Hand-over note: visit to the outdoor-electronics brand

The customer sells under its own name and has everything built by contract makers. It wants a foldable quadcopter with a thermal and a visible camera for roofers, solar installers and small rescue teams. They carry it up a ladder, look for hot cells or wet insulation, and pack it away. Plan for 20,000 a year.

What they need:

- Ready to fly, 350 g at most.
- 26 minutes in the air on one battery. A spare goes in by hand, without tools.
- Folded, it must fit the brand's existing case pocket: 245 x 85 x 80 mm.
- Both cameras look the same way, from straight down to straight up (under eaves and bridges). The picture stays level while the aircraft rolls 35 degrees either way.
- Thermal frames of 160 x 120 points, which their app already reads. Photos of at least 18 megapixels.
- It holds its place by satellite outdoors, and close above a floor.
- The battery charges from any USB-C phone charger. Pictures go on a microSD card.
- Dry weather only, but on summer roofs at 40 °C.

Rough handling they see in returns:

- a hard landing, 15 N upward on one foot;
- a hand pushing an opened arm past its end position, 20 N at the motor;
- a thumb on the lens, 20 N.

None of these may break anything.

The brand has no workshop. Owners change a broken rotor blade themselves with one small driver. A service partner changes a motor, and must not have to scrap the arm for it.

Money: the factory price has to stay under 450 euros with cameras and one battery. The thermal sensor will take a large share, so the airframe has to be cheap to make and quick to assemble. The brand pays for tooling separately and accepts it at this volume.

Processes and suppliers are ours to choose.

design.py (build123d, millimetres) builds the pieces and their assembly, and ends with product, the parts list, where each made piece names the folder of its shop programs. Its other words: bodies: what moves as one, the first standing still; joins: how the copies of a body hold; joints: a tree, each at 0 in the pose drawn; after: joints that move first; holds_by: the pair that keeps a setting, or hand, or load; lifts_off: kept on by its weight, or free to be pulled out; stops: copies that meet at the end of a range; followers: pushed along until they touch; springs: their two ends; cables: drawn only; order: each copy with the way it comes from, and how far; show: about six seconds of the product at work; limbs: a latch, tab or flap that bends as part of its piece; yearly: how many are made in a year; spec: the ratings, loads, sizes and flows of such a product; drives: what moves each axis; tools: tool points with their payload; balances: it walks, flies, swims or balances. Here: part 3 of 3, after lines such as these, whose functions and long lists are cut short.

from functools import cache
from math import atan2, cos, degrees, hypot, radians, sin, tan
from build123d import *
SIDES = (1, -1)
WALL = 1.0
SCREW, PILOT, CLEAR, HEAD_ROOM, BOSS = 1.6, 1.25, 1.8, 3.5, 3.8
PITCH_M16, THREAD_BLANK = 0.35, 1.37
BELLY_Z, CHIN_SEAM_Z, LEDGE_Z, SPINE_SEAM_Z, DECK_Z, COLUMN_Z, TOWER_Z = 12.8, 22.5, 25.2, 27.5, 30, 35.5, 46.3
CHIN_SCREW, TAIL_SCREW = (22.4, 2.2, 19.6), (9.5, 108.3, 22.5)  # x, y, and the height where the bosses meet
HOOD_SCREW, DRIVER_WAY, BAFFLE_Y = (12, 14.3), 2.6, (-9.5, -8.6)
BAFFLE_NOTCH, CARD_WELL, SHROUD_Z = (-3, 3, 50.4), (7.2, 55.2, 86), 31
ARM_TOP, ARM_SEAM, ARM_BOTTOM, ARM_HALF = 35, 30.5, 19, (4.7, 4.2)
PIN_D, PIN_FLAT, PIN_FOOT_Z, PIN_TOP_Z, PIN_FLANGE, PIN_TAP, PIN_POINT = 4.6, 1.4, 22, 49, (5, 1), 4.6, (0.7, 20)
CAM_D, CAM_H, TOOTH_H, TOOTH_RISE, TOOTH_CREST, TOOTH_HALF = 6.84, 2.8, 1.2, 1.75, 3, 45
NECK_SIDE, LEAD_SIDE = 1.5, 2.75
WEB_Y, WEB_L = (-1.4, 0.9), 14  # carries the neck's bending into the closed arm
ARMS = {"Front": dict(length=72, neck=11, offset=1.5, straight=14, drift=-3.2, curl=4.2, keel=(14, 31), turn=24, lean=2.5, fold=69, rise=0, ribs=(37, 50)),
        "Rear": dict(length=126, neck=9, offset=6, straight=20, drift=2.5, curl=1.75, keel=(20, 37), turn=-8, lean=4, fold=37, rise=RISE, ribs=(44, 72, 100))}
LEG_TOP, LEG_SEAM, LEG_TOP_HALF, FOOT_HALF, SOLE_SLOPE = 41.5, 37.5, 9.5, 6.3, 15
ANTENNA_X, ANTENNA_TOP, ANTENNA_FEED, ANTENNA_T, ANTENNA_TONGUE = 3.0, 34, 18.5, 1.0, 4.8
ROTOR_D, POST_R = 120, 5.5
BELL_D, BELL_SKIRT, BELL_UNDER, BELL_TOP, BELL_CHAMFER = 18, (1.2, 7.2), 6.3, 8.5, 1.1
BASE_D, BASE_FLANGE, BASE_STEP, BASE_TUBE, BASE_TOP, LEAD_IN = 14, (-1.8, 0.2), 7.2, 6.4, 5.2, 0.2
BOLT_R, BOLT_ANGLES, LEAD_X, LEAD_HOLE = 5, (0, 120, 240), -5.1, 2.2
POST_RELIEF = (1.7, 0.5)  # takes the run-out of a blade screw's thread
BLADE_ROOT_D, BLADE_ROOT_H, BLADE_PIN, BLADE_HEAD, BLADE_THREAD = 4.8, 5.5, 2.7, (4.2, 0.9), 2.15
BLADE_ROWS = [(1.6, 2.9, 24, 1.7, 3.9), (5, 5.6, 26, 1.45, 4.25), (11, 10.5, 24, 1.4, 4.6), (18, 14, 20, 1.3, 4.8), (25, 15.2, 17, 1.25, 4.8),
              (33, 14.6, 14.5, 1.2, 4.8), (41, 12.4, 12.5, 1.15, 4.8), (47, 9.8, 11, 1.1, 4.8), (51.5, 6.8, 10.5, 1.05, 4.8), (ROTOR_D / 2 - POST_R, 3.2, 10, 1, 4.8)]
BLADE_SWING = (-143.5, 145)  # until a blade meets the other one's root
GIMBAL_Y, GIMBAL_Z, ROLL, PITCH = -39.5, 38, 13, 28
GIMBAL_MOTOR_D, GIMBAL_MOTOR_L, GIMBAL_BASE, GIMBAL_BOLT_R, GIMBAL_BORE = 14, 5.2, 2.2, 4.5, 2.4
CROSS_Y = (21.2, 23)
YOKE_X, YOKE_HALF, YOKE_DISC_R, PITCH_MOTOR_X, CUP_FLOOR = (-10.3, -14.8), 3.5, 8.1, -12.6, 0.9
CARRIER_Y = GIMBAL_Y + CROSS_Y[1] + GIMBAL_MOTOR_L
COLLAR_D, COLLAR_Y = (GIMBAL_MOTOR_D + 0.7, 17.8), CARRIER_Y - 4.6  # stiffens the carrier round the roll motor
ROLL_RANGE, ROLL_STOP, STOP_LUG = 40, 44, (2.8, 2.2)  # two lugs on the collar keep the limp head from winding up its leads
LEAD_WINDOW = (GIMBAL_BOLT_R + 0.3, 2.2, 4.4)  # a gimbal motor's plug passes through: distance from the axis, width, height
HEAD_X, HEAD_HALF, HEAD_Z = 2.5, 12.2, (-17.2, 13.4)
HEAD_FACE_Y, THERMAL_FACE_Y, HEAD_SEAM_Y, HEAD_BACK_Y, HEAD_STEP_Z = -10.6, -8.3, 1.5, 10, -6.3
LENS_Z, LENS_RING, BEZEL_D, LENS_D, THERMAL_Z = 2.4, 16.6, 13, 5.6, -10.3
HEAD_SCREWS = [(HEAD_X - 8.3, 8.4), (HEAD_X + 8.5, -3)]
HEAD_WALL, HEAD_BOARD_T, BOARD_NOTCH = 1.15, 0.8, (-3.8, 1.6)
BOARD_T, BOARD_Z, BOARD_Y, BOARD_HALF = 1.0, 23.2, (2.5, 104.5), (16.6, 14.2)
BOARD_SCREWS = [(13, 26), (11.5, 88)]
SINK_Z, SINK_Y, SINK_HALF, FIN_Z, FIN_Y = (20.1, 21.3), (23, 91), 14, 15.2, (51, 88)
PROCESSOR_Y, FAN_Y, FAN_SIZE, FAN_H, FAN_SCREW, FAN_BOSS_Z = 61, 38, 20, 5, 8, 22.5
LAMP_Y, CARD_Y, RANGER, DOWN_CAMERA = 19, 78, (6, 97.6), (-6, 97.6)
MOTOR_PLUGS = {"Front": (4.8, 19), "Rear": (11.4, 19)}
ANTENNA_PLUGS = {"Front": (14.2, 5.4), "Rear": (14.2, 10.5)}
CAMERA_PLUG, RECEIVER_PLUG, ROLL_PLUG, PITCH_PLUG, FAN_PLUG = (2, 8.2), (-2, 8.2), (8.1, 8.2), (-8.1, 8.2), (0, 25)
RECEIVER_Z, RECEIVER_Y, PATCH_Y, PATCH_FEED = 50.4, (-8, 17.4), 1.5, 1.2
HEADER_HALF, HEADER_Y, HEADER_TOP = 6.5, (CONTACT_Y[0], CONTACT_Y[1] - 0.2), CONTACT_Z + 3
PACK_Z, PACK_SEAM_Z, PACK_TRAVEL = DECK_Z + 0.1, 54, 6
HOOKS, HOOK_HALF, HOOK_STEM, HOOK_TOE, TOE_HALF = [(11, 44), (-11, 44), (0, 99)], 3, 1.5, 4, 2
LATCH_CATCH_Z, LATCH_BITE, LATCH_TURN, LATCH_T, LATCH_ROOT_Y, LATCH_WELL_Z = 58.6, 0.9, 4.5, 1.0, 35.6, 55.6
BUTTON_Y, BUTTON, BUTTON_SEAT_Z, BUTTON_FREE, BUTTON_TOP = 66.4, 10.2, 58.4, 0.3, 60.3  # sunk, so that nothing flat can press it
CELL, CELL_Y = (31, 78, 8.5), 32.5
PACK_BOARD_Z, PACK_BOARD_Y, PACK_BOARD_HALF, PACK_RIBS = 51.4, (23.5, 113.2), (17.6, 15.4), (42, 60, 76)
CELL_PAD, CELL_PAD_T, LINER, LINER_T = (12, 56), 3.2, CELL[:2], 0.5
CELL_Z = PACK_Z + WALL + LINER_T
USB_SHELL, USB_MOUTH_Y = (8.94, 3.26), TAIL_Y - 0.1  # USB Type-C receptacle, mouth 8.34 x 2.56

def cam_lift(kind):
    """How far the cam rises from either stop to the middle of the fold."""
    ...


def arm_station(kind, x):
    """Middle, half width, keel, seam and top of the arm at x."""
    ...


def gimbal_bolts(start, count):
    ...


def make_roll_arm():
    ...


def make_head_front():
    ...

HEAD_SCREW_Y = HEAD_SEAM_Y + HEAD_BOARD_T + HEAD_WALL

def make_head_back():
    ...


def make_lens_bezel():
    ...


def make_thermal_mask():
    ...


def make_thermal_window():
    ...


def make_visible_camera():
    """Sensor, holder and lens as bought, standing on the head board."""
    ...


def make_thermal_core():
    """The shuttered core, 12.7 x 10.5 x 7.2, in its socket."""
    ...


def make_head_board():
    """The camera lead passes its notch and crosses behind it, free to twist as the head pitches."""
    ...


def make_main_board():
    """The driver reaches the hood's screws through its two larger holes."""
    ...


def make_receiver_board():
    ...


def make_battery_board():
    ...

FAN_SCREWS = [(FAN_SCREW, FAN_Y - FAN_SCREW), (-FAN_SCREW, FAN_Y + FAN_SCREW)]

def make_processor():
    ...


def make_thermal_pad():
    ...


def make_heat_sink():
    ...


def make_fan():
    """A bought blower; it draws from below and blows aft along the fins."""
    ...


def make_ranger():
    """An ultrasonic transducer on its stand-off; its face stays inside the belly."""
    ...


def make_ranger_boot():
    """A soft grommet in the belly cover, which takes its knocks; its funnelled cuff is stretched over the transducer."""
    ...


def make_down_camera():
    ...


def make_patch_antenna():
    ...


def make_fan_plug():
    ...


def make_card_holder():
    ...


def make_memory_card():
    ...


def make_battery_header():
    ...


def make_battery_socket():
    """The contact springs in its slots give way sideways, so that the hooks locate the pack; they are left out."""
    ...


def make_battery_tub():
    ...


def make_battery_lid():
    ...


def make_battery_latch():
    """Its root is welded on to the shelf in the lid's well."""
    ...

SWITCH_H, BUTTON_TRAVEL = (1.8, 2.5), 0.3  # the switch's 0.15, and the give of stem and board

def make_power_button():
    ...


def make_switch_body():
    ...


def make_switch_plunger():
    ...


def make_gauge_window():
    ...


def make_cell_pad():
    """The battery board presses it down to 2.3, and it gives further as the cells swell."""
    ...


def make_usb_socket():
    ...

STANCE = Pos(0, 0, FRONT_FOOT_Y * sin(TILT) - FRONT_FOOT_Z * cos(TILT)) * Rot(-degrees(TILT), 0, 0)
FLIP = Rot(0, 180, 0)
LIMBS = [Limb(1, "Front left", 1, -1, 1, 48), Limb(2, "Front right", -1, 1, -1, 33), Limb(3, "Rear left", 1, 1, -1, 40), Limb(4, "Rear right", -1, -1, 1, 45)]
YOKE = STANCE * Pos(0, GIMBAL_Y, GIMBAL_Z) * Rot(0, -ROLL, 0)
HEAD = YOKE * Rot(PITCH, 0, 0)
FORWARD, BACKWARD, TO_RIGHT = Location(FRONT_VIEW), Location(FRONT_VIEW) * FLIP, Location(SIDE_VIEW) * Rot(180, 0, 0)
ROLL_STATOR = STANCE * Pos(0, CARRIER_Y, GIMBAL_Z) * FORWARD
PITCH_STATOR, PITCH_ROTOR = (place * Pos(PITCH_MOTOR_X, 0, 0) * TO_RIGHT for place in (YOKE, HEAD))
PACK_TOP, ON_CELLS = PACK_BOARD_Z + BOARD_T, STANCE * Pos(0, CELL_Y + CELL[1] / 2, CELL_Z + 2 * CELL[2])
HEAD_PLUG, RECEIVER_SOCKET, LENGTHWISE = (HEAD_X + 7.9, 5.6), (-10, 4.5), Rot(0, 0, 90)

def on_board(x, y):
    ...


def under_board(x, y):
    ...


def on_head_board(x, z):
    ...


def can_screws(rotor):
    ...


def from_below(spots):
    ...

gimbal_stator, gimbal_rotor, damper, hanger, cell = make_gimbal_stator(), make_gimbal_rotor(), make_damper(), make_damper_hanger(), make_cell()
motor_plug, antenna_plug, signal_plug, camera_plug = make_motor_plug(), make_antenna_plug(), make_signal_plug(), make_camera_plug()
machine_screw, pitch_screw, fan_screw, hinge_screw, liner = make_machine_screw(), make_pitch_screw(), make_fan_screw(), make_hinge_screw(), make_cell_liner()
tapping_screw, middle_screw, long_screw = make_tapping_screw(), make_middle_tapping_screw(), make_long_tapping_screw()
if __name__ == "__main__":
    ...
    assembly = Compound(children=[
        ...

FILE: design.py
        *[place * machine_screw for place in can_screws(PITCH_ROTOR)],  # Link screw
        YOKE * make_roll_arm(),  # Roll arm-1
        HEAD * make_head_front(),  # Head front shell-1
        HEAD * make_head_back(),  # Head back shell-1
        HEAD * Pos(HEAD_X, HEAD_FACE_Y, LENS_Z) * FORWARD * make_lens_bezel(),  # Lens bezel-1
        HEAD * Pos(0, THERMAL_FACE_Y + 0.2, 0) * FORWARD * make_thermal_mask(),  # Thermal mask-1
        HEAD * Pos(0, THERMAL_FACE_Y + 0.2, 0) * FORWARD * make_thermal_window(),  # Thermal window-1
        HEAD * Pos(0, HEAD_SEAM_Y + HEAD_BOARD_T, 0) * FORWARD * make_head_board(),  # Head board-1
        on_head_board(HEAD_X, LENS_Z) * make_visible_camera(),  # Visible camera-1
        on_head_board(HEAD_X, THERMAL_Z) * make_thermal_core(),  # Thermal core-1
        *[HEAD * Pos(x, HEAD_SCREW_Y, z) * BACKWARD * middle_screw for x, z in HEAD_SCREWS],  # Head screw
        *[place * camera_plug for place in (under_board(*CAMERA_PLUG) * LENGTHWISE, HEAD * Pos(HEAD_PLUG[0], HEAD_SEAM_Y + HEAD_BOARD_T, HEAD_PLUG[1]) * BACKWARD * LENGTHWISE)],  # Camera plug
        STANCE * Pos(0, 0, RECEIVER_Z) * make_receiver_board(),  # Receiver board-1
        STANCE * Pos(0, PATCH_Y, RECEIVER_Z + BOARD_T) * make_patch_antenna(),  # Patch antenna-1
        *[place * middle_screw for place in from_below([(*HOOD_SCREW, RECEIVER_Z - WALL)])],  # Hood screw
        STANCE * Pos(0, 0, BOARD_Z) * make_main_board(),  # Main board-1
        under_board(0, PROCESSOR_Y) * make_processor(),  # Processor-1
        STANCE * Pos(0, PROCESSOR_Y, SINK_Z[1]) * make_thermal_pad(),  # Thermal pad-1
        STANCE * make_heat_sink(),  # Heat sink-1
        STANCE * Pos(0, FAN_Y, SINK_Z[0]) * make_fan(),  # Fan-1
        *[STANCE * Pos(x, y, SINK_Z[0] - 1.7) * FLIP * fan_screw for x, y in FAN_SCREWS],  # Fan screw
        *[place * long_screw for place in from_below([(x, y, SINK_Z[0]) for x, y in BOARD_SCREWS])],  # Board screw
        *[under_board(limb.side * MOTOR_PLUGS[limb.kind][0], MOTOR_PLUGS[limb.kind][1]) * motor_plug for limb in LIMBS],  # Motor plug
        *[under_board(limb.side * ANTENNA_PLUGS[limb.kind][0], ANTENNA_PLUGS[limb.kind][1]) * antenna_plug for limb in LIMBS],  # Antenna plug
        *[place * signal_plug for place in (*(under_board(*at) * LENGTHWISE for at in (ROLL_PLUG, PITCH_PLUG, RECEIVER_PLUG)), STANCE * Pos(*RECEIVER_SOCKET, RECEIVER_Z) * FLIP)],  # Signal plug
        under_board(*FAN_PLUG) * make_fan_plug(),  # Fan plug-1
        under_board(*RANGER) * make_ranger(),  # Ranger-1
        under_board(*RANGER) * make_ranger_boot(),  # Ranger boot-1
        under_board(*DOWN_CAMERA) * make_down_camera(),  # Downward camera-1
        on_board(0, CARD_Y) * make_card_holder(),  # Card holder-1
        on_board(0, CARD_Y) * make_memory_card(),  # Memory card-1
        STANCE * make_battery_header(),  # Battery header-1
        *[place * tapping_screw for place in from_below([(x, y, z - WALL) for x, y, z in (CHIN_SCREW, TAIL_SCREW)])],  # Belly screw
        STANCE * make_battery_tub(),  # Battery tub-1
        STANCE * make_battery_lid(),  # Battery lid-1
        STANCE * make_battery_latch(),  # Battery latch-1
        STANCE * make_battery_socket(),  # Battery socket-1
        *[STANCE * Pos(0, CELL_Y, CELL_Z + k * CELL[2]) * cell for k in (0, 1)],  # Cell
        *[ON_CELLS * Pos(0, 0, z) * liner for z in (-2 * CELL[2] - LINER_T, 0)],  # Cell liner
        ON_CELLS * Pos(0, 0, LINER_T) * make_cell_pad(),  # Cell pad-1
        STANCE * Pos(0, 0, PACK_BOARD_Z) * make_battery_board(),  # Battery board-1
        STANCE * Pos(0, USB_MOUTH_Y, PACK_TOP) * make_usb_socket(),  # USB socket-1
        STANCE * Pos(0, BUTTON_Y, PACK_TOP) * make_switch_body(),  # Power switch-1
        STANCE * Pos(0, BUTTON_Y, PACK_TOP) * make_switch_plunger(),  # Switch plunger-1
        STANCE * Pos(0, BUTTON_Y, 0) * make_power_button(),  # Power button-1
        STANCE * make_gauge_window(),  # Gauge window-1
    ])


# ---------------------------------------------------------------- product

def spot(place, x=0, y=0, z=0):
    return [round(v, 3) for v in (place * Pos(x, y, z)).position]


def way(place, x=0, y=0, z=0):
    return [round(v, 5) for v in (place * Pos(x, y, z)).position - place.position]


def copies(piece, *numbers):
    return [f"{piece}-{n}" for n in numbers]


def put(names, place=None, x=0, y=0, z=0):
    """A step of the order: the copies come in along (x, y, z) of place, from that far away."""
    step, travel = {"put": [names] if isinstance(names, str) else names}, Vector(x, y, z).length
    return step | {"from": way(place, x / travel, y / travel, z / travel), "travel": travel} if travel else step


def group(name, *steps):
    return {"group": name, "steps": list(steps)}


def made(name, material, finish, **more):
    return {name: {"folder": name.lower().replace(" ", "_"), "material": material, "finish": finish, **more}}


def bought(name, what, finish=None, material=None, grams=None, **more):
    extras = {"finish": finish, "material": material, "grams": grams}
    return {name: {"bought": what, **{k: v for k, v in extras.items() if v}, **more}}


def m16(male, x, y, z0, z1):
    return {"male": male, "d": SCREW, "pitch": PITCH_M16, "from": [x, y, z0], "to": [x, y, z1]}

def lead(d, finish, corners):
    """A cable along corners (body, point), each rounded to a little over three diameters."""
    spots, through = [Vector(*p) for _, p in corners], []
    ways = [(b - a).normalized() for a, b in zip(spots, spots[1:])]
    runs = [0, *(3.2 * d * tan(radians(a.get_angle(b)) / 2) for a, b in zip(ways, ways[1:])), 0]
    for k, heading in enumerate(ways):
        spare = (spots[k + 1] - spots[k]).length - runs[k] - runs[k + 1]
        stretch = [(k, runs[k]), (k + 1, runs[k] + spare)] if spare > 0.4 else [(k, runs[k] + spare / 2)]
        through += [[corners[n][0], [round(v, 2) for v in spots[k] + heading * run], [round(v, 3) for v in heading]] for n, run in stretch]
    return {"d": d, "finish": finish, "through": through}


def limb_leads(limb):
    """The motor's three wires in their sleeve, and the antenna's coaxial lead above them."""
    size, kind, s, body = ARMS[limb.kind], limb.kind, limb.side, f"{limb.key} arm"
    length, rise, past_web = size["length"], size["rise"], size["neck"] + WEB_L - 4
    in_arm = lambda x, z, y=None: (body, spot(limb.place, x, limb.hand * (arm_station(kind, x)[0] if y is None else y), z))
    in_frame = lambda x, y, z: ("frame", spot(STANCE, s * x, y, z))

    def along(low, z):
        return [in_arm(length - 19, low), in_arm(size["ribs"][0] - 4, low), in_arm(past_web, z, arm_station(kind, past_web)[0] + LEAD_SIDE - 0.1), in_arm(7.3, z, LEAD_SIDE - 0.05)]

    def round_knuckle(z):
        return [in_frame(25.4, -6.2, z), in_frame(17.6, -3.5, z)] if kind == "Front" else [in_frame(25, 6.4, z + rise)]

    (mx, my), (ax, ay), z = MOTOR_PLUGS[kind], ANTENNA_PLUGS[kind], BOARD_Z
    wires_in = [in_frame(mx, -3.4, z - 1.2)] if kind == "Front" else [in_frame(mx + 0.6, 6.4, ARM_SEAM - 1.2 + rise), in_frame(mx, -8.5, z - 1.2)]
    coax_in = ([in_frame(ax, -1, z + 7), in_frame(ax, -1, z - 1.5)] if kind == "Front" else
               [in_frame(9.5, 7, ARM_SEAM + 0.6 + rise), in_frame(9.5, 1, z + 9), in_frame(ax + 1.8, 0.4, z + 2), in_frame(ax + 1.8, 0.4, z - 4), in_frame(ax, ay, z - 5.5)])
    coax_end = in_frame(ax, ay - 2.6, z - 1.5) if kind == "Front" else in_frame(ax, ay, z - 2)
    wires = [(body, spot(limb.motor, LEAD_X, 0, 0.9)), (body, spot(limb.motor, LEAD_X, 0, -14.5)), *along(26, ARM_SEAM - 1.2), *round_knuckle(ARM_SEAM - 1.2), *wires_in, in_frame(mx, my - 2.25, z - 1)]
    coax = [(body, spot(limb.antenna, 0, ANTENNA_FEED, -0.4)), (body, spot(limb.antenna, 0, 23, -0.4)), in_arm(length - 7, 27.7, size["offset"] - 2.4), *along(27.7, ARM_SEAM + 0.6), *round_knuckle(ARM_SEAM + 0.6), *coax_in, coax_end]
    return [lead(1.8, "black rubber", wires), lead(0.8, "black rubber", coax)]


def gimbal_leads():
    """No lead is threaded: those of head and pitch motor lie in the roll arm's channel, loop over the roll motor and drop into open notches."""
    frame, yoke, head = lambda *p: ("frame", spot(STANCE, *p)), lambda *p: ("roll arm", spot(YOKE, *p)), lambda *p: ("head", spot(HEAD, *p))

    def over_roll_motor(z, aside, x):
        y, low, high = COLLAR_Y - 0.5 - aside, BAFFLE_NOTCH[2] - 1.6, BAFFLE_NOTCH[2] + 5.8
        return [yoke(-11, 13, z), yoke(-9.4, CROSS_Y[0] - 0.8 - aside, z), yoke(-9.4, CROSS_Y[0] - 0.8 - aside, 9), frame(-11, y, high), frame(x, y, high), frame(x, y, low), frame(x, -4.4, low), frame(x, -4.4, GIMBAL_Z + 3)]

    def into_socket(at, aside=0, height=1.6):
        x, y, z = at[0] + aside, BOARD_Y[0] - 1.4, BOARD_Z - height
        return [frame(x, y, BOARD_Z + 5), frame(x, y, z - 3.6), frame(x, at[1] + 0.4, z - 3.6), frame(x, at[1] + 0.4, z)]

    behind = HEAD_SEAM_Y + HEAD_BOARD_T + 1.8
    camera = [head(HEAD_PLUG[0] - 1.5, behind, HEAD_PLUG[1]), head(HEAD_X, behind, 0), head(-3.6, behind, 0), head(-7, 0, 0), yoke(-11, -1.2, -0.5), *over_roll_motor(-0.5, 0, 1.5), *into_socket(CAMERA_PLUG, 0, 2.4)]
    pitch = [[yoke(PITCH_MOTOR_X, LEAD_WINDOW[0], 0.7 + v), yoke(-11, LEAD_WINDOW[0], 0.7 + v), *over_roll_motor(0.7 + v, 1.2 + v, v - 1), *into_socket(PITCH_PLUG, v)] for v in (-0.25, 0.25)]
    roll = [[frame(LEAD_WINDOW[0] + v, CARRIER_Y, GIMBAL_Z), frame(LEAD_WINDOW[0] + v, -3, GIMBAL_Z), *into_socket(ROLL_PLUG, v)] for v in (-0.25, 0.25)]
    receiver = [frame(*RECEIVER_SOCKET, RECEIVER_Z - 1.6), frame(*RECEIVER_SOCKET, 44), frame(RECEIVER_PLUG[0], 4, 36), *into_socket(RECEIVER_PLUG)]
    fan = [frame(1.2, FAN_Y - FAN_SIZE / 2, 17), frame(1.2, FAN_PLUG[1], 17), frame(1.2, FAN_PLUG[1], BOARD_Z - 1.6)]
    return [lead(1.1, "black rubber", camera), *[lead(0.45, "#b5651d plastic", corners) for corners in pitch + roll], lead(1, "black rubber", receiver), lead(0.8, "red rubber", fan)]


# x of each lead on the battery board: the lower cell's and the upper cell's poles, the socket's poles and data line
CELL_LEADS, SOCKET_LEADS, PACK_LEAD_Y = [(-8.2, 0), (8.2, 0), (14.4, 1), (-14.4, 1)], [(-3, 1.6), (3, 1.6), (0, 0.8)], 26.5


def battery_leads():
    pack, colour = lambda *p: ("battery", spot(STANCE, *p)), lambda plus: "red rubber" if plus else "black rubber"
    height = lambda k: CELL_Z + (k + 0.5) * CELL[2]
    cells = [lead(1.6, colour(n % 2), [pack(x, CELL_Y, height(k)), pack(x, PACK_LEAD_Y, height(k)), pack(x, PACK_LEAD_Y, PACK_BOARD_Z)]) for n, (x, k) in enumerate(CELL_LEADS)]
    return cells + [lead(d, colour(x > 0), [pack(x, PACK_LEAD_Y, HEADER_TOP), pack(x, PACK_LEAD_Y, PACK_BOARD_Z)]) for x, d in SOCKET_LEADS]


def limb_bodies(limb):
    return {f"{limb.key} arm": [limb.arm, limb.cover, *map(limb.one, ("Antenna board", "Motor base", "Motor stator")), *limb.some("Bearing outer ring", 2), *limb.some("Motor screw", 3)],
            f"{limb.key} rotor": [*map(limb.one, ("Motor bell", "Magnet ring", "Motor shaft", "Shaft clip")), *limb.some("Bearing inner ring", 2), *limb.some("Blade screw", 2)],
            f"{limb.key} cam": [limb.one("Detent cam")], **{f"{limb.key} blade {k + 1}": [name] for k, name in enumerate(limb.blades)}}


def rotor_turn(limb, heading):
    """The turn that brings a rotor's posts to heading, measured from its arm."""
    return (heading - limb.phase + 180) % 360 - 180


def limb_joints(limb):
    key = limb.key
    return [{"name": f"{key} fold", "type": "hinge", "on": "frame", "moves": f"{key} arm", "at": spot(limb.place, z=ARM_SEAM), "axis": way(STANCE, z=limb.hand), "range": [0, limb.fold],
             "holds_by": [limb.one("Detent cam"), limb.arm], "lifted": True, "after": {f"{key} rotor": rotor_turn(limb, 90)}},
            {"name": f"{key} detent", "type": "slide", "on": "frame", "moves": f"{key} cam", "at": spot(limb.cam), "axis": way(limb.cam, z=1), "range": [0, round(cam_lift(limb.kind) + 0.1, 2)]},
            {"name": f"{key} rotor", "type": "hinge", "on": f"{key} arm", "moves": f"{key} rotor", "at": spot(limb.motor), "axis": way(limb.motor, z=1)},
            *[{"name": f"{key} blade {k + 1}", "type": "hinge", "on": f"{key} rotor", "moves": f"{key} blade {k + 1}", "at": spot(post, z=3), "axis": way(post, z=1),
               "range": sorted(limb.spin * angle for angle in BLADE_SWING), "holds_by": "load"} for k, post in enumerate(limb.posts)]]


def limb_joins(limb):
    base, shaft, bell = limb.one("Motor base"), limb.one("Motor shaft"), limb.one("Motor bell")
    return [[limb.cover, limb.arm, "weld"], [limb.one("Antenna board"), limb.arm, "glue"], [limb.one("Motor stator"), base, "glue"], [limb.one("Magnet ring"), bell, "glue"], [shaft, bell, "glue"],
            [limb.one("Shaft clip"), shaft, "snap"], *[[ring, base, "glue"] for ring in limb.some("Bearing outer ring", 2)],
            *[[ring, shaft, "press"] for ring in limb.some("Bearing inner ring", 2)],  # a push fit without interference
            [limb.one("Motor plug"), "Main board-1", "solder"], [limb.one("Antenna plug"), "Main board-1", "solder"]]


def motor_screw_way(limb, angle):
    """From its place outward: the screw outside the antenna board leaves by the outer window, the other two through the foot."""
    seat = limb.motor * Rot(0, 0, angle) * Pos(BOLT_R, 0, BASE_FLANGE[0] - WALL)
    out, corners = (5, [(-1.5, 32), (-1.5, -8)]) if angle else (3.2, [(5.8, ANTENNA_TOP + 1.8), (5.8, 24), (16, 24)])
    spots = [Vector(p) for p in (spot(seat), spot(seat, z=-out), *(spot(limb.leg, x, 0, z) for x, z in corners))]
    return [[round(v, 3) for v in b - a] for a, b in zip(spots, spots[1:])]


def limb_steps(limb):
    """The cover is welded on bare, so that the horn reaches the whole seam. The rotor is balanced with putty before the clip goes on."""
    key, motor, bearings = limb.key, limb.motor, list(zip(limb.some("Bearing outer ring", 2), limb.some("Bearing inner ring", 2)))
    return [group(f"{key} bell", put(limb.one("Motor bell")), put(limb.one("Motor shaft"), motor, z=14), put(limb.one("Magnet ring"), motor, z=-14)),
            group(f"{key} motor", put(limb.one("Motor base")), put(list(bearings[0]), motor, z=-5), put(list(bearings[1]), motor, z=5), put(limb.one("Motor stator"), motor, z=8),
                  put(f"@{key} bell", motor, z=12), put(limb.one("Shaft clip"), limb.rotor, x=-12)),
            group(f"{key} arm", put(limb.arm), put(limb.one("Antenna board"), STANCE, z=38), put(limb.cover, STANCE, z=12), put(f"@{key} motor", motor, z=8),
                  *[{"put": [name], "path": motor_screw_way(limb, angle)} for name, angle in zip(limb.some("Motor screw", 3), BOLT_ANGLES)])]


def folded(limb):
    """Joint values of a limb as it goes into the bag: both blades lie along the arm."""
    heading, splay = (42, 3) if limb.kind == "Front" else (54, 0)
    return {f"{limb.key} rotor": rotor_turn(limb, -heading * limb.hand), f"{limb.key} blade 1": (splay + heading - 180) * limb.hand, f"{limb.key} blade 2": (splay + heading) * limb.hand}


def running(turns):
    return {f"{limb.key} rotor": 360 * turns * limb.spin for limb in LIMBS}


GREY, WHITE, BLACK, STEEL = "#4b4a50 plastic", "#f4f4f2 plastic", "#17181a plastic", "stainless steel 304"
FILLED = "PA6-GF30"
FRONT, REAR = LIMBS[:2], LIMBS[2:]
ON_MAIN_BOARD = ["Card holder-1", "Battery header-1"]
UNDER_MAIN_BOARD = ["Processor-1", "Camera plug-1", *copies("Signal plug", 1, 2, 3), "Fan plug-1", "Ranger-1", "Downward camera-1"]
ON_HEAD_BOARD = ["Visible camera-1", "Thermal core-1", "Camera plug-2"]
CELL_STACK = ["Cell liner-1", "Cell-1", "Cell-2", "Cell liner-2", "Cell pad-1"]
ROTOR_MOTOR = "frameless brushless motor kit, stator 14 x 3.4 with nine slots, rotor ring 18 x 5.6 with twelve magnets, 2200 rpm/V, 7.6 V 3 A"
GIMBAL_MOTOR = "brushless gimbal motor 14 x 5.2, hollow shaft, two ball bearings, Hall sensors, 7.6 V 0.5 A"
BEARING, SWITCH = "flanged ball bearing MF52ZZ 2 x 5 x 2.5", "tactile switch PTS810 SJG, 4 N, 4.2 x 3.2 x 2.5, 16 V 50 mA"

product = {
    "name": "Folding thermal camera quadcopter",
    "yearly": 20000,
    "balances": True,
    "pieces": {
        **made("Chassis", FILLED, GREY), **made("Top cover", FILLED, GREY), **made("Belly cover", FILLED, GREY), **made("Lamp window", "PC", "clear"),
        **{name: entry for limb in LIMBS for part in ("arm", "arm cover") for name, entry in made(f"{limb.name} {part}", FILLED, GREY).items()},
        **made("Hinge pin", "stainless steel 420", STEEL, threads=[m16(False, 0, 0, PIN_TOP_Z - PIN_FOOT_Z, PIN_TOP_Z - PIN_FOOT_Z - PIN_TAP)]),
        **made("Detent cam", "acetal (POM)", BLACK), **made("Detent spring", "stainless spring steel 301", STEEL), **made("Antenna board", "FR4", "#1d3338 plastic"),
        **made("Motor base", "aluminium 6061-T6", "black anodised aluminium", threads=[m16(False, BOLT_R * cos(radians(a)), BOLT_R * sin(radians(a)), *BASE_FLANGE) for a in BOLT_ANGLES]),
        **made("Motor bell", "aluminium 7075-T6", "black anodised aluminium", threads=[m16(False, s * POST_R, 0, BELL_TOP - POST_RELIEF[1], BELL_UNDER) for s in SIDES]),
        **made("Motor shaft", "stainless steel 420", STEEL),
        **made("Blade screw", "bolt steel 23MnB4", "blackened steel", threads=[m16(True, 0, 0, -PITCH_M16, -BLADE_THREAD)]),
        **made("Anticlockwise blade", FILLED, "#26282d plastic"), **made("Clockwise blade", FILLED, "#26282d plastic"),
        **made("Gimbal carrier", FILLED, "#35373b plastic"), **made("Roll arm", FILLED, GREY), **made("Damper", "silicone", "black rubber"), **made("Damper hanger", STEEL, STEEL),
        **made("Head front shell", FILLED, WHITE), **made("Head back shell", "PC-ABS", "#2a3440 plastic"), **made("Lens bezel", "PC-ABS", BLACK), **made("Thermal mask", "PC", BLACK),
        **made("Main board", "FR4", "#14452f plastic"), **made("Head board", "FR4", "#14452f plastic"), **made("Receiver board", "FR4", BLACK), **made("Battery board", "FR4", "#14452f plastic"),
        **made("Heat sink", "aluminium A380", "aluminium", threads=[m16(False, x, y, SINK_Z[0], FAN_BOSS_Z) for x, y in FAN_SCREWS]), **made("Ranger boot", "silicone", "black rubber"),
        **made("Battery tub", "PC-ABS V0", GREY), **made("Battery lid", "PC-ABS V0", GREY), **made("Battery latch", "PC-ABS V0", GREY), **made("Power button", "PC-ABS V0", "#3a393e plastic"),
        **made("Gauge window", "PC", "clear"), **made("Cell pad", "foam", "black rubber"), **made("Cell liner", "PET", WHITE),
        **bought("Motor stator", ROTOR_MOTOR, "copper", "copper", 3.0), **bought("Magnet ring", ROTOR_MOTOR, "black paint", "mild steel S235", 2.8),
        **bought("Bearing outer ring", BEARING, STEEL, "bearing steel 100Cr6", 0.17), **bought("Bearing inner ring", BEARING, STEEL, "bearing steel 100Cr6", 0.07),
        **bought("Shaft clip", "DIN6799 1.5"),
        **bought("Gimbal stator", GIMBAL_MOTOR, "black paint", "aluminium 6061-T6", 1.9, threads=[m16(False, x, y, 0, GIMBAL_BASE - 0.1) for x, y in gimbal_bolts(60, 3)]),
        **bought("Gimbal rotor", GIMBAL_MOTOR, "black paint", "mild steel S235", 1.6, threads=[m16(False, x, y, GIMBAL_MOTOR_L, GIMBAL_BASE + 1.15) for x, y in gimbal_bolts(0, 2)]),
        **bought("Hall sensor flex", "flexible circuit with two Hall sensors, supplied with the roll motor", "#a5561c plastic", "PET", 0.05),
        **bought("Visible camera", "camera module 21 MP, 1/2.4 inch, f/2.4 lens, 3.3 V 0.5 W", BLACK, "PC", 2.6),
        **bought("Thermal core", "thermal camera core 160 x 120 with shutter, in its socket, 2.8 V 0.15 W", "#1f2b1f plastic", "PC", 1.2),
        **bought("Thermal window", "coated silicon window 9.6 x 6.6 x 0.4, clear from 8 to 14 um", "#1f2b1f plastic", "glass", 0.06),
        **bought("Downward camera", "camera module 8.5 x 8.5, VGA, 3.3 V 0.1 W", BLACK, "PC", 0.6),
        **bought("Ranger", "ultrasonic transducer 40 kHz, 8 mm", BLACK, "PC", 0.6),
        **bought("Patch antenna", "ceramic GNSS patch antenna 15 x 15 x 4", "#c9b79c plastic", "glass", 3.6),
        **bought("Processor", "image and flight processor with stacked memory and core regulator, BGA 15 x 15, 2.5 W", BLACK, "PC", 0.7),
        **bought("Thermal pad", "self-adhesive thermal gap pad 14 x 14 x 1, 3 W/mK", "#7f9fc0 rubber", "silicone", 0.35),
        **bought("Fan", "blower fan 20 x 20 x 5, 3.3 V 0.3 W", BLACK, "PBT-GF30", 2.0),
        **bought("Motor plug", "Molex Pico-EZmate socket with keyed plug, 3 poles, 3 A", "white plastic", "PA6", 0.08),
        **bought("Fan plug", "Molex Pico-EZmate socket with keyed plug, 2 poles", "white plastic", "PA6", 0.06),
        **bought("Signal plug", "socket with keyed plug, 8 poles, pitch 0.5", BLACK, "PA6", 0.05),
        **bought("Camera plug", "socket with keyed micro-coaxial plug, 20 poles, pitch 0.5", BLACK, "PA6", 0.08),
        **bought("Antenna plug", "U.FL coaxial socket with its plug", "brass", "brass C260", 0.05),
        **bought("Card holder", "microSD card holder, a hinged lid that clips shut", STEEL, STEEL, 0.5), **bought("Memory card", "microSD card 16 GB", BLACK, "PC", 0.25),
        **bought("Battery header", "blade battery connector, 5 poles, pitch 2, 16 A, header", BLACK, "PA6", 1.8),
        **bought("Battery socket", "blade battery connector, 5 poles, pitch 2, 16 A, receptacle with leads", BLACK, "PA6", 1.2),
        **bought("Cell", "lithium polymer pouch cell 3.8 V 3000 mAh, 8.5 x 31 x 78", "aluminium", "aluminium 1050-H14", 48.5),
        **bought("USB socket", "USB-C receptacle, 3 A", STEEL, STEEL, 0.6),
        **bought("Power switch", SWITCH, STEEL, "PA6", 0.05), **bought("Switch plunger", SWITCH, BLACK, "PA6", 0.01),
        # The machine screws and the blade screws have a patch of thread-locker, which is no piece
        **{name: {"bought": "ISO7045 M1.6x3"} for name in ("Motor screw", "Roll screw", "Link screw")},
        **bought("Pitch screw", "ISO7045 M1.6x2.5"), **bought("Fan screw", "ISO7045 M1.6x4"), **bought("Hinge screw", "ISO7045 M1.6x5"),
        **{f"{name} screw": {"bought": f"TAPPING 1.6x{length}", "finish": "blackened steel"}
           for name, length in (("Flex", 4), ("Hanger", 5), ("Belly", 5), ("Head", 6), ("Hood", 6), ("Board", 8))},
    },
    "bodies": {
        "frame": ["Chassis-1", "Top cover-1", "Belly cover-1"],
        **{name: members for limb in LIMBS for name, members in limb_bodies(limb).items()},
        "roll arm": ["Roll arm-1", "Gimbal rotor-1", "Gimbal stator-2", *copies("Pitch screw", 1, 2, 3), *copies("Roll screw", 4, 5)],
        "head": ["Head front shell-1", "Head back shell-1", "Lens bezel-1", "Thermal mask-1", "Thermal window-1", "Head board-1", *ON_HEAD_BOARD, "Gimbal rotor-2", *copies("Link screw", 1, 2), *copies("Head screw", 1, 2)],
        "battery": ["Battery tub-1", "Battery lid-1", "Battery latch-1", "Battery socket-1", "Battery board-1", "Cell-1", "Cell-2", *copies("Cell liner", 1, 2), "Cell pad-1", "USB socket-1", "Power switch-1",
                    "Gauge window-1"],
        "button": ["Power button-1", "Switch plunger-1"],
    },
    # The welds are ultrasonic; the cells, their liners and pad are stuck on with adhesive tape
    "joins": [
        *[join for limb in LIMBS for join in limb_joins(limb)], *[[pin, "Chassis-1", "press"] for pin in copies("Hinge pin", 1, 2)],
        *[[f"Damper-{n}", holder, "snap"] for n in (1, 2, 3, 4) for holder in ("Gimbal carrier-1", f"Damper hanger-{(n + 1) // 2}")],
        *[[name, "Main board-1", "solder"] for name in ON_MAIN_BOARD + UNDER_MAIN_BOARD], *[[name, "Head board-1", "solder"] for name in ON_HEAD_BOARD],
        *[[name, "Receiver board-1", "solder"] for name in ("Patch antenna-1", "Signal plug-4")], *[[name, "Battery board-1", "solder"] for name in ("USB socket-1", "Power switch-1")],
        ["Lens bezel-1", "Head front shell-1", "glue"], ["Thermal mask-1", "Head front shell-1", "glue"], ["Thermal window-1", "Head front shell-1", "glue"],
        ["Lamp window-1", "Belly cover-1", "glue"], ["Thermal pad-1", "Heat sink-1", "glue"],
        ["Ranger boot-1", "Belly cover-1", "snap"], ["Memory card-1", "Card holder-1", "press"],  # the holder's lid presses the card on to its spring contacts
        *[[upper, lower, "glue"] for lower, upper in zip(["Battery tub-1", *CELL_STACK], CELL_STACK)], ["Battery socket-1", "Battery tub-1", "glue"],
        ["Battery latch-1", "Battery lid-1", "weld"], ["Gauge window-1", "Battery lid-1", "glue"], ["Battery lid-1", "Battery tub-1", "weld"], ["Power button-1", "Switch plunger-1", "rests"],
    ],
    "joints": [
        *[joint for limb in LIMBS for joint in limb_joints(limb)],
        {"name": "gimbal roll", "type": "hinge", "on": "frame", "moves": "roll arm", "at": spot(ROLL_STATOR), "axis": way(STANCE, y=-1), "range": [-ROLL_RANGE - ROLL, ROLL_RANGE - ROLL]},
        {"name": "gimbal pitch", "type": "hinge", "on": "roll arm", "moves": "head", "at": spot(PITCH_STATOR), "axis": way(YOKE, x=-1), "range": [-140 + PITCH, 110 + PITCH]},
        # Latched, the pack is held by its hooks; it lifts off only at the end of its travel
        {"name": "battery", "type": "slide", "on": "frame", "moves": "battery", "at": spot(STANCE, 0, HOOKS[0][1], DECK_Z), "axis": way(STANCE, y=1), "range": [0, PACK_TRAVEL],
         "after": {"latch": LATCH_TURN}, "lifts_off": True, "holds_by": ["Battery latch-1", "Top cover-1"]},
        # The switch's own dome holds the button up and returns it
        {"name": "power button", "type": "slide", "on": "battery", "moves": "button", "at": spot(STANCE, 0, BUTTON_Y, PACK_TOP), "axis": way(STANCE, z=-1), "range": [0, BUTTON_TRAVEL],
         "holds_by": ["Switch plunger-1", "Power switch-1"]},
    ],
    "limbs": [{"name": "latch", "of": "Battery latch-1", "box": [[-14, 15, 56], [14, LATCH_ROOT_Y - 0.3, 64]], "at": spot(STANCE, 0, LATCH_ROOT_Y - 0.3, 61), "axis": [1, 0, 0], "range": [0, LATCH_TURN]}],
    "stops": [*[{"joint": f"{limb.key} fold", "at": end, "between": [limb.arm, "Chassis-1"]} for limb in LIMBS for end in (0, limb.fold)],
              {"joint": "battery", "at": PACK_TRAVEL, "between": ["Battery tub-1", "Chassis-1"]}],
    "followers": [{"joint": f"{limb.key} detent", "between": [limb.one("Detent cam"), limb.arm], "toward": -1} for limb in LIMBS],
    "springs": [{"copy": f"Detent spring-{front.n}", "from": [f"{front.key} cam", spot(front.cam, z=CAM_H)], "to": [f"{rear.key} cam", spot(rear.cam, z=CAM_H)]} for front, rear in zip(FRONT, REAR)],
    # Rotor motors give 4.3 mN m an ampere, gimbal motors 12; all drive directly. A rotor hovers at 9,600 rpm with 7.6 mN m, and reaches 13,000
    "drives": [*[{"joint": f"{limb.key} rotor", "by": [limb.one("Motor stator"), limb.one("Magnet ring")], "rated": 0.009, "peak": 0.013, "speed": 78000} for limb in LIMBS],
               *[{"joint": f"gimbal {axis}", "by": [f"Gimbal stator-{n}", f"Gimbal rotor-{n}"], "rated": 0.003, "peak": 0.006, "speed": 180} for n, axis in ((1, "roll"), (2, "pitch"))]],
    "tools": [{"on": "Visible camera-1", "at": spot(HEAD, HEAD_X, HEAD_FACE_Y, LENS_Z), "payload_kg": 0}],
    # Rails
    #   VBAT  7.6 V, 6.2 A mean and 14 A peak: two cells; fuse, protection switch and main switch on the battery board; socket leads, blade header
    #   3V3   3.3 V, 2 A: step-down converter on the main board; feeds controller, radio, sensors, receiver, head, fan and the processor's ports
    #   CORE  1.8 V, 1.4 A: step-down converter on the main board, for the processor and its memory
    #   2V8   2.8 V, 0.3 A: regulator on the main board, for the processor's camera ports; the head makes its own 2.8 and 1.2 V
    #   VBUS  5 V, 3 A: USB-C socket; feeds the charger on the battery board
    # Loads
    #   four rotor motors, 3 A peak each: a sensorless three-phase driver each, motor plug, three wires in a sleeve through the hinge
    #   roll and pitch motors with their Hall sensors, 0.5 A: a three-phase driver each, signal plugs 1 and 2, a flat lead for the phases and one for the sensors
    #   visible camera, thermal core, head inertial sensor: camera plugs, micro-coaxial bundle across both gimbal axes
    #   satellite receiver: signal plugs 3 and 4; four antennas: radio module and two switches, antenna plugs, a coaxial lead in each arm
    #   fan: transistor with a freewheeling diode, fan plug; ranger: gate driver and a receiver of 60 dB
    #   downward camera, lamp and, at the tail, far from the battery's current, the compass stand on the main board
    #   power button: the pack's controller reads it and works the main switch, which cuts every drive
    "cables": [*[cable for limb in LIMBS for cable in limb_leads(limb)], *gimbal_leads(), *battery_leads()],
    "order": [
        *[step for limb in LIMBS for step in limb_steps(limb)],
        group("head board", put("Head board-1"), put(ON_HEAD_BOARD[:2], HEAD, y=-12), put("Camera plug-2", HEAD, y=6)),
        group("head", put("Head front shell-1"), put(["Lens bezel-1", "Thermal window-1"], HEAD, y=-8), put("Thermal mask-1", HEAD, y=-8),
              put("@head board", HEAD, y=18), put("Head back shell-1", HEAD, y=10), put(copies("Head screw", 1, 2), HEAD, y=14)),
        group("carrier", put("Gimbal carrier-1"), put("Hall sensor flex-1", STANCE, y=-45), put("Flex screw-1", STANCE, y=-45), put(copies("Damper", 1, 2, 3, 4), STANCE, z=12), put(copies("Damper hanger", 1, 2), STANCE, z=8)),
        group("gimbal", put("Roll arm-1"), put(["Gimbal stator-2", "Gimbal rotor-2"], YOKE, x=-6), put(copies("Pitch screw", 1, 2, 3), YOKE, x=24), put(["Gimbal stator-1", "Gimbal rotor-1"], YOKE, y=6),
              put(copies("Roll screw", 4, 5), YOKE, y=-34), put("@head", HEAD, y=-24), put(copies("Link screw", 1, 2), YOKE, x=-6), put("@carrier", STANCE, y=45), put(copies("Roll screw", 1, 2, 3), STANCE, y=8)),
        group("nose", put("Top cover-1"), put("@gimbal", STANCE, z=-30), put(copies("Hanger screw", 1, 2), STANCE, z=-24)),
        group("receiver", put("Receiver board-1"), put("Patch antenna-1", STANCE, z=5), put("Signal plug-4", STANCE, z=-5)),
        group("main board", put("Main board-1"), put(ON_MAIN_BOARD, STANCE, z=15), put(UNDER_MAIN_BOARD + copies("Motor plug", 1, 2) + copies("Antenna plug", 1, 2, 3, 4), STANCE, z=-14),
              put(copies("Motor plug", 3, 4), STANCE, z=-14), {"put": ["Memory card-1"], "path": [way(STANCE, y=-14), way(STANCE, z=16)]}),
        group("cooler", put("Heat sink-1"), put("Thermal pad-1", STANCE, z=5), put("Fan-1", STANCE, z=-7), put(copies("Fan screw", 1, 2), STANCE, z=-8)),
        group("belly", put("Belly cover-1"), put("Lamp window-1", STANCE, z=18), put("Ranger boot-1", STANCE, z=-8)),
        group("battery board", put("Battery board-1"), put(["USB socket-1", "Power switch-1", "Switch plunger-1"], STANCE, z=6)),
        group("battery lid", put("Battery lid-1"), put(["Power button-1", "Gauge window-1"], STANCE, z=-12), put("Battery latch-1", STANCE, z=8)),
        group("battery", put("Battery tub-1"), put("Battery socket-1", STANCE, z=25), *[put(name, STANCE, z=25) for name in CELL_STACK], put("@battery board", STANCE, z=8), put("@battery lid", STANCE, z=12)),
        put("Chassis-1"), put(copies("Hinge pin", 1, 2), STANCE, z=-32),
        *[put(f"@{limb.key} arm", STANCE, z=55) for limb in FRONT], put(copies("Detent cam", 1, 2), STANCE, z=26), put(copies("Detent spring", 1, 2), STANCE, z=22), put(copies("Detent cam", 3, 4), STANCE, z=15),
        *[put(f"@{limb.key} arm", STANCE, z=45) for limb in REAR],
        put("@receiver", STANCE, z=8), put("@nose", STANCE, z=45), put(copies("Hinge screw", 1, 2), STANCE, z=18), put(copies("Hood screw", 1, 2), STANCE, z=-40),
        put("@main board", STANCE, z=-24), put("@cooler", STANCE, z=-14), put(copies("Board screw", 1, 2, 3, 4), STANCE, z=-18), put("@belly", STANCE, z=-20), put(copies("Belly screw", 1, 2, 3, 4), STANCE, z=-16),
        {"put": ["@battery"], "path": [way(STANCE, y=PACK_TRAVEL - 0.1), way(STANCE, z=40)]},
        *[step for limb in LIMBS for step in (put(limb.blades, limb.motor, z=10), put(limb.some("Blade screw", 2), limb.motor, z=12))],
    ],
    "show": [
        {"move": running(2) | {"gimbal roll": -ROLL, "gimbal pitch": PITCH - 90}, "seconds": 1.2, "steady": True},
        {"move": running(5) | {"gimbal pitch": PITCH + 90}, "seconds": 1.6, "steady": True},
        {"move": running(7) | {"gimbal roll": -ROLL - 30, "gimbal pitch": PITCH}, "seconds": 1, "steady": True},
        {"move": {name: value + running(8).get(name, 0) for limb in LIMBS for name, value in folded(limb).items()} | {"gimbal roll": -ROLL}, "seconds": 1},
        {"move": {f"{limb.key} fold": limb.fold for limb in LIMBS}, "seconds": 1.4},
    ],
    # Loads: a rotor's full thrust of 1.4 N with a gust; a hard landing on one foot; a hand that pushes an arm on to its open stop; a push on the lens; a blade's pull at full speed
    "spec": {"grams": 315, "volts": 7.6, "watts": 47, "run_hours": 0.43,
             "loads": [*[{"on": limb.one("Motor bell"), "newtons": 1.6, "way": way(limb.motor, z=1)} for limb in LIMBS],
                       *[{"on": limb.arm, "newtons": 15, "way": [0, 0, 1], "at": spot(limb.leg, z=LEG_SEAM - 3)} for limb in LIMBS[::2]],
                       *[{"on": limb.arm, "newtons": 20, "way": way(limb.place, y=-limb.hand), "at": spot(limb.leg, z=LEG_SEAM - 3)} for limb in LIMBS[::2]],
                       {"on": "Head front shell-1", "newtons": 20, "way": way(HEAD, y=1), "at": spot(HEAD, HEAD_X, HEAD_FACE_Y, LENS_Z + LENS_RING / 2)},
                       {"on": "Blade screw-1", "newtons": 52, "way": way(LIMBS[0].posts[0], x=1), "at": spot(LIMBS[0].posts[0], z=BLADE_ROWS[-1][4])}]},
}
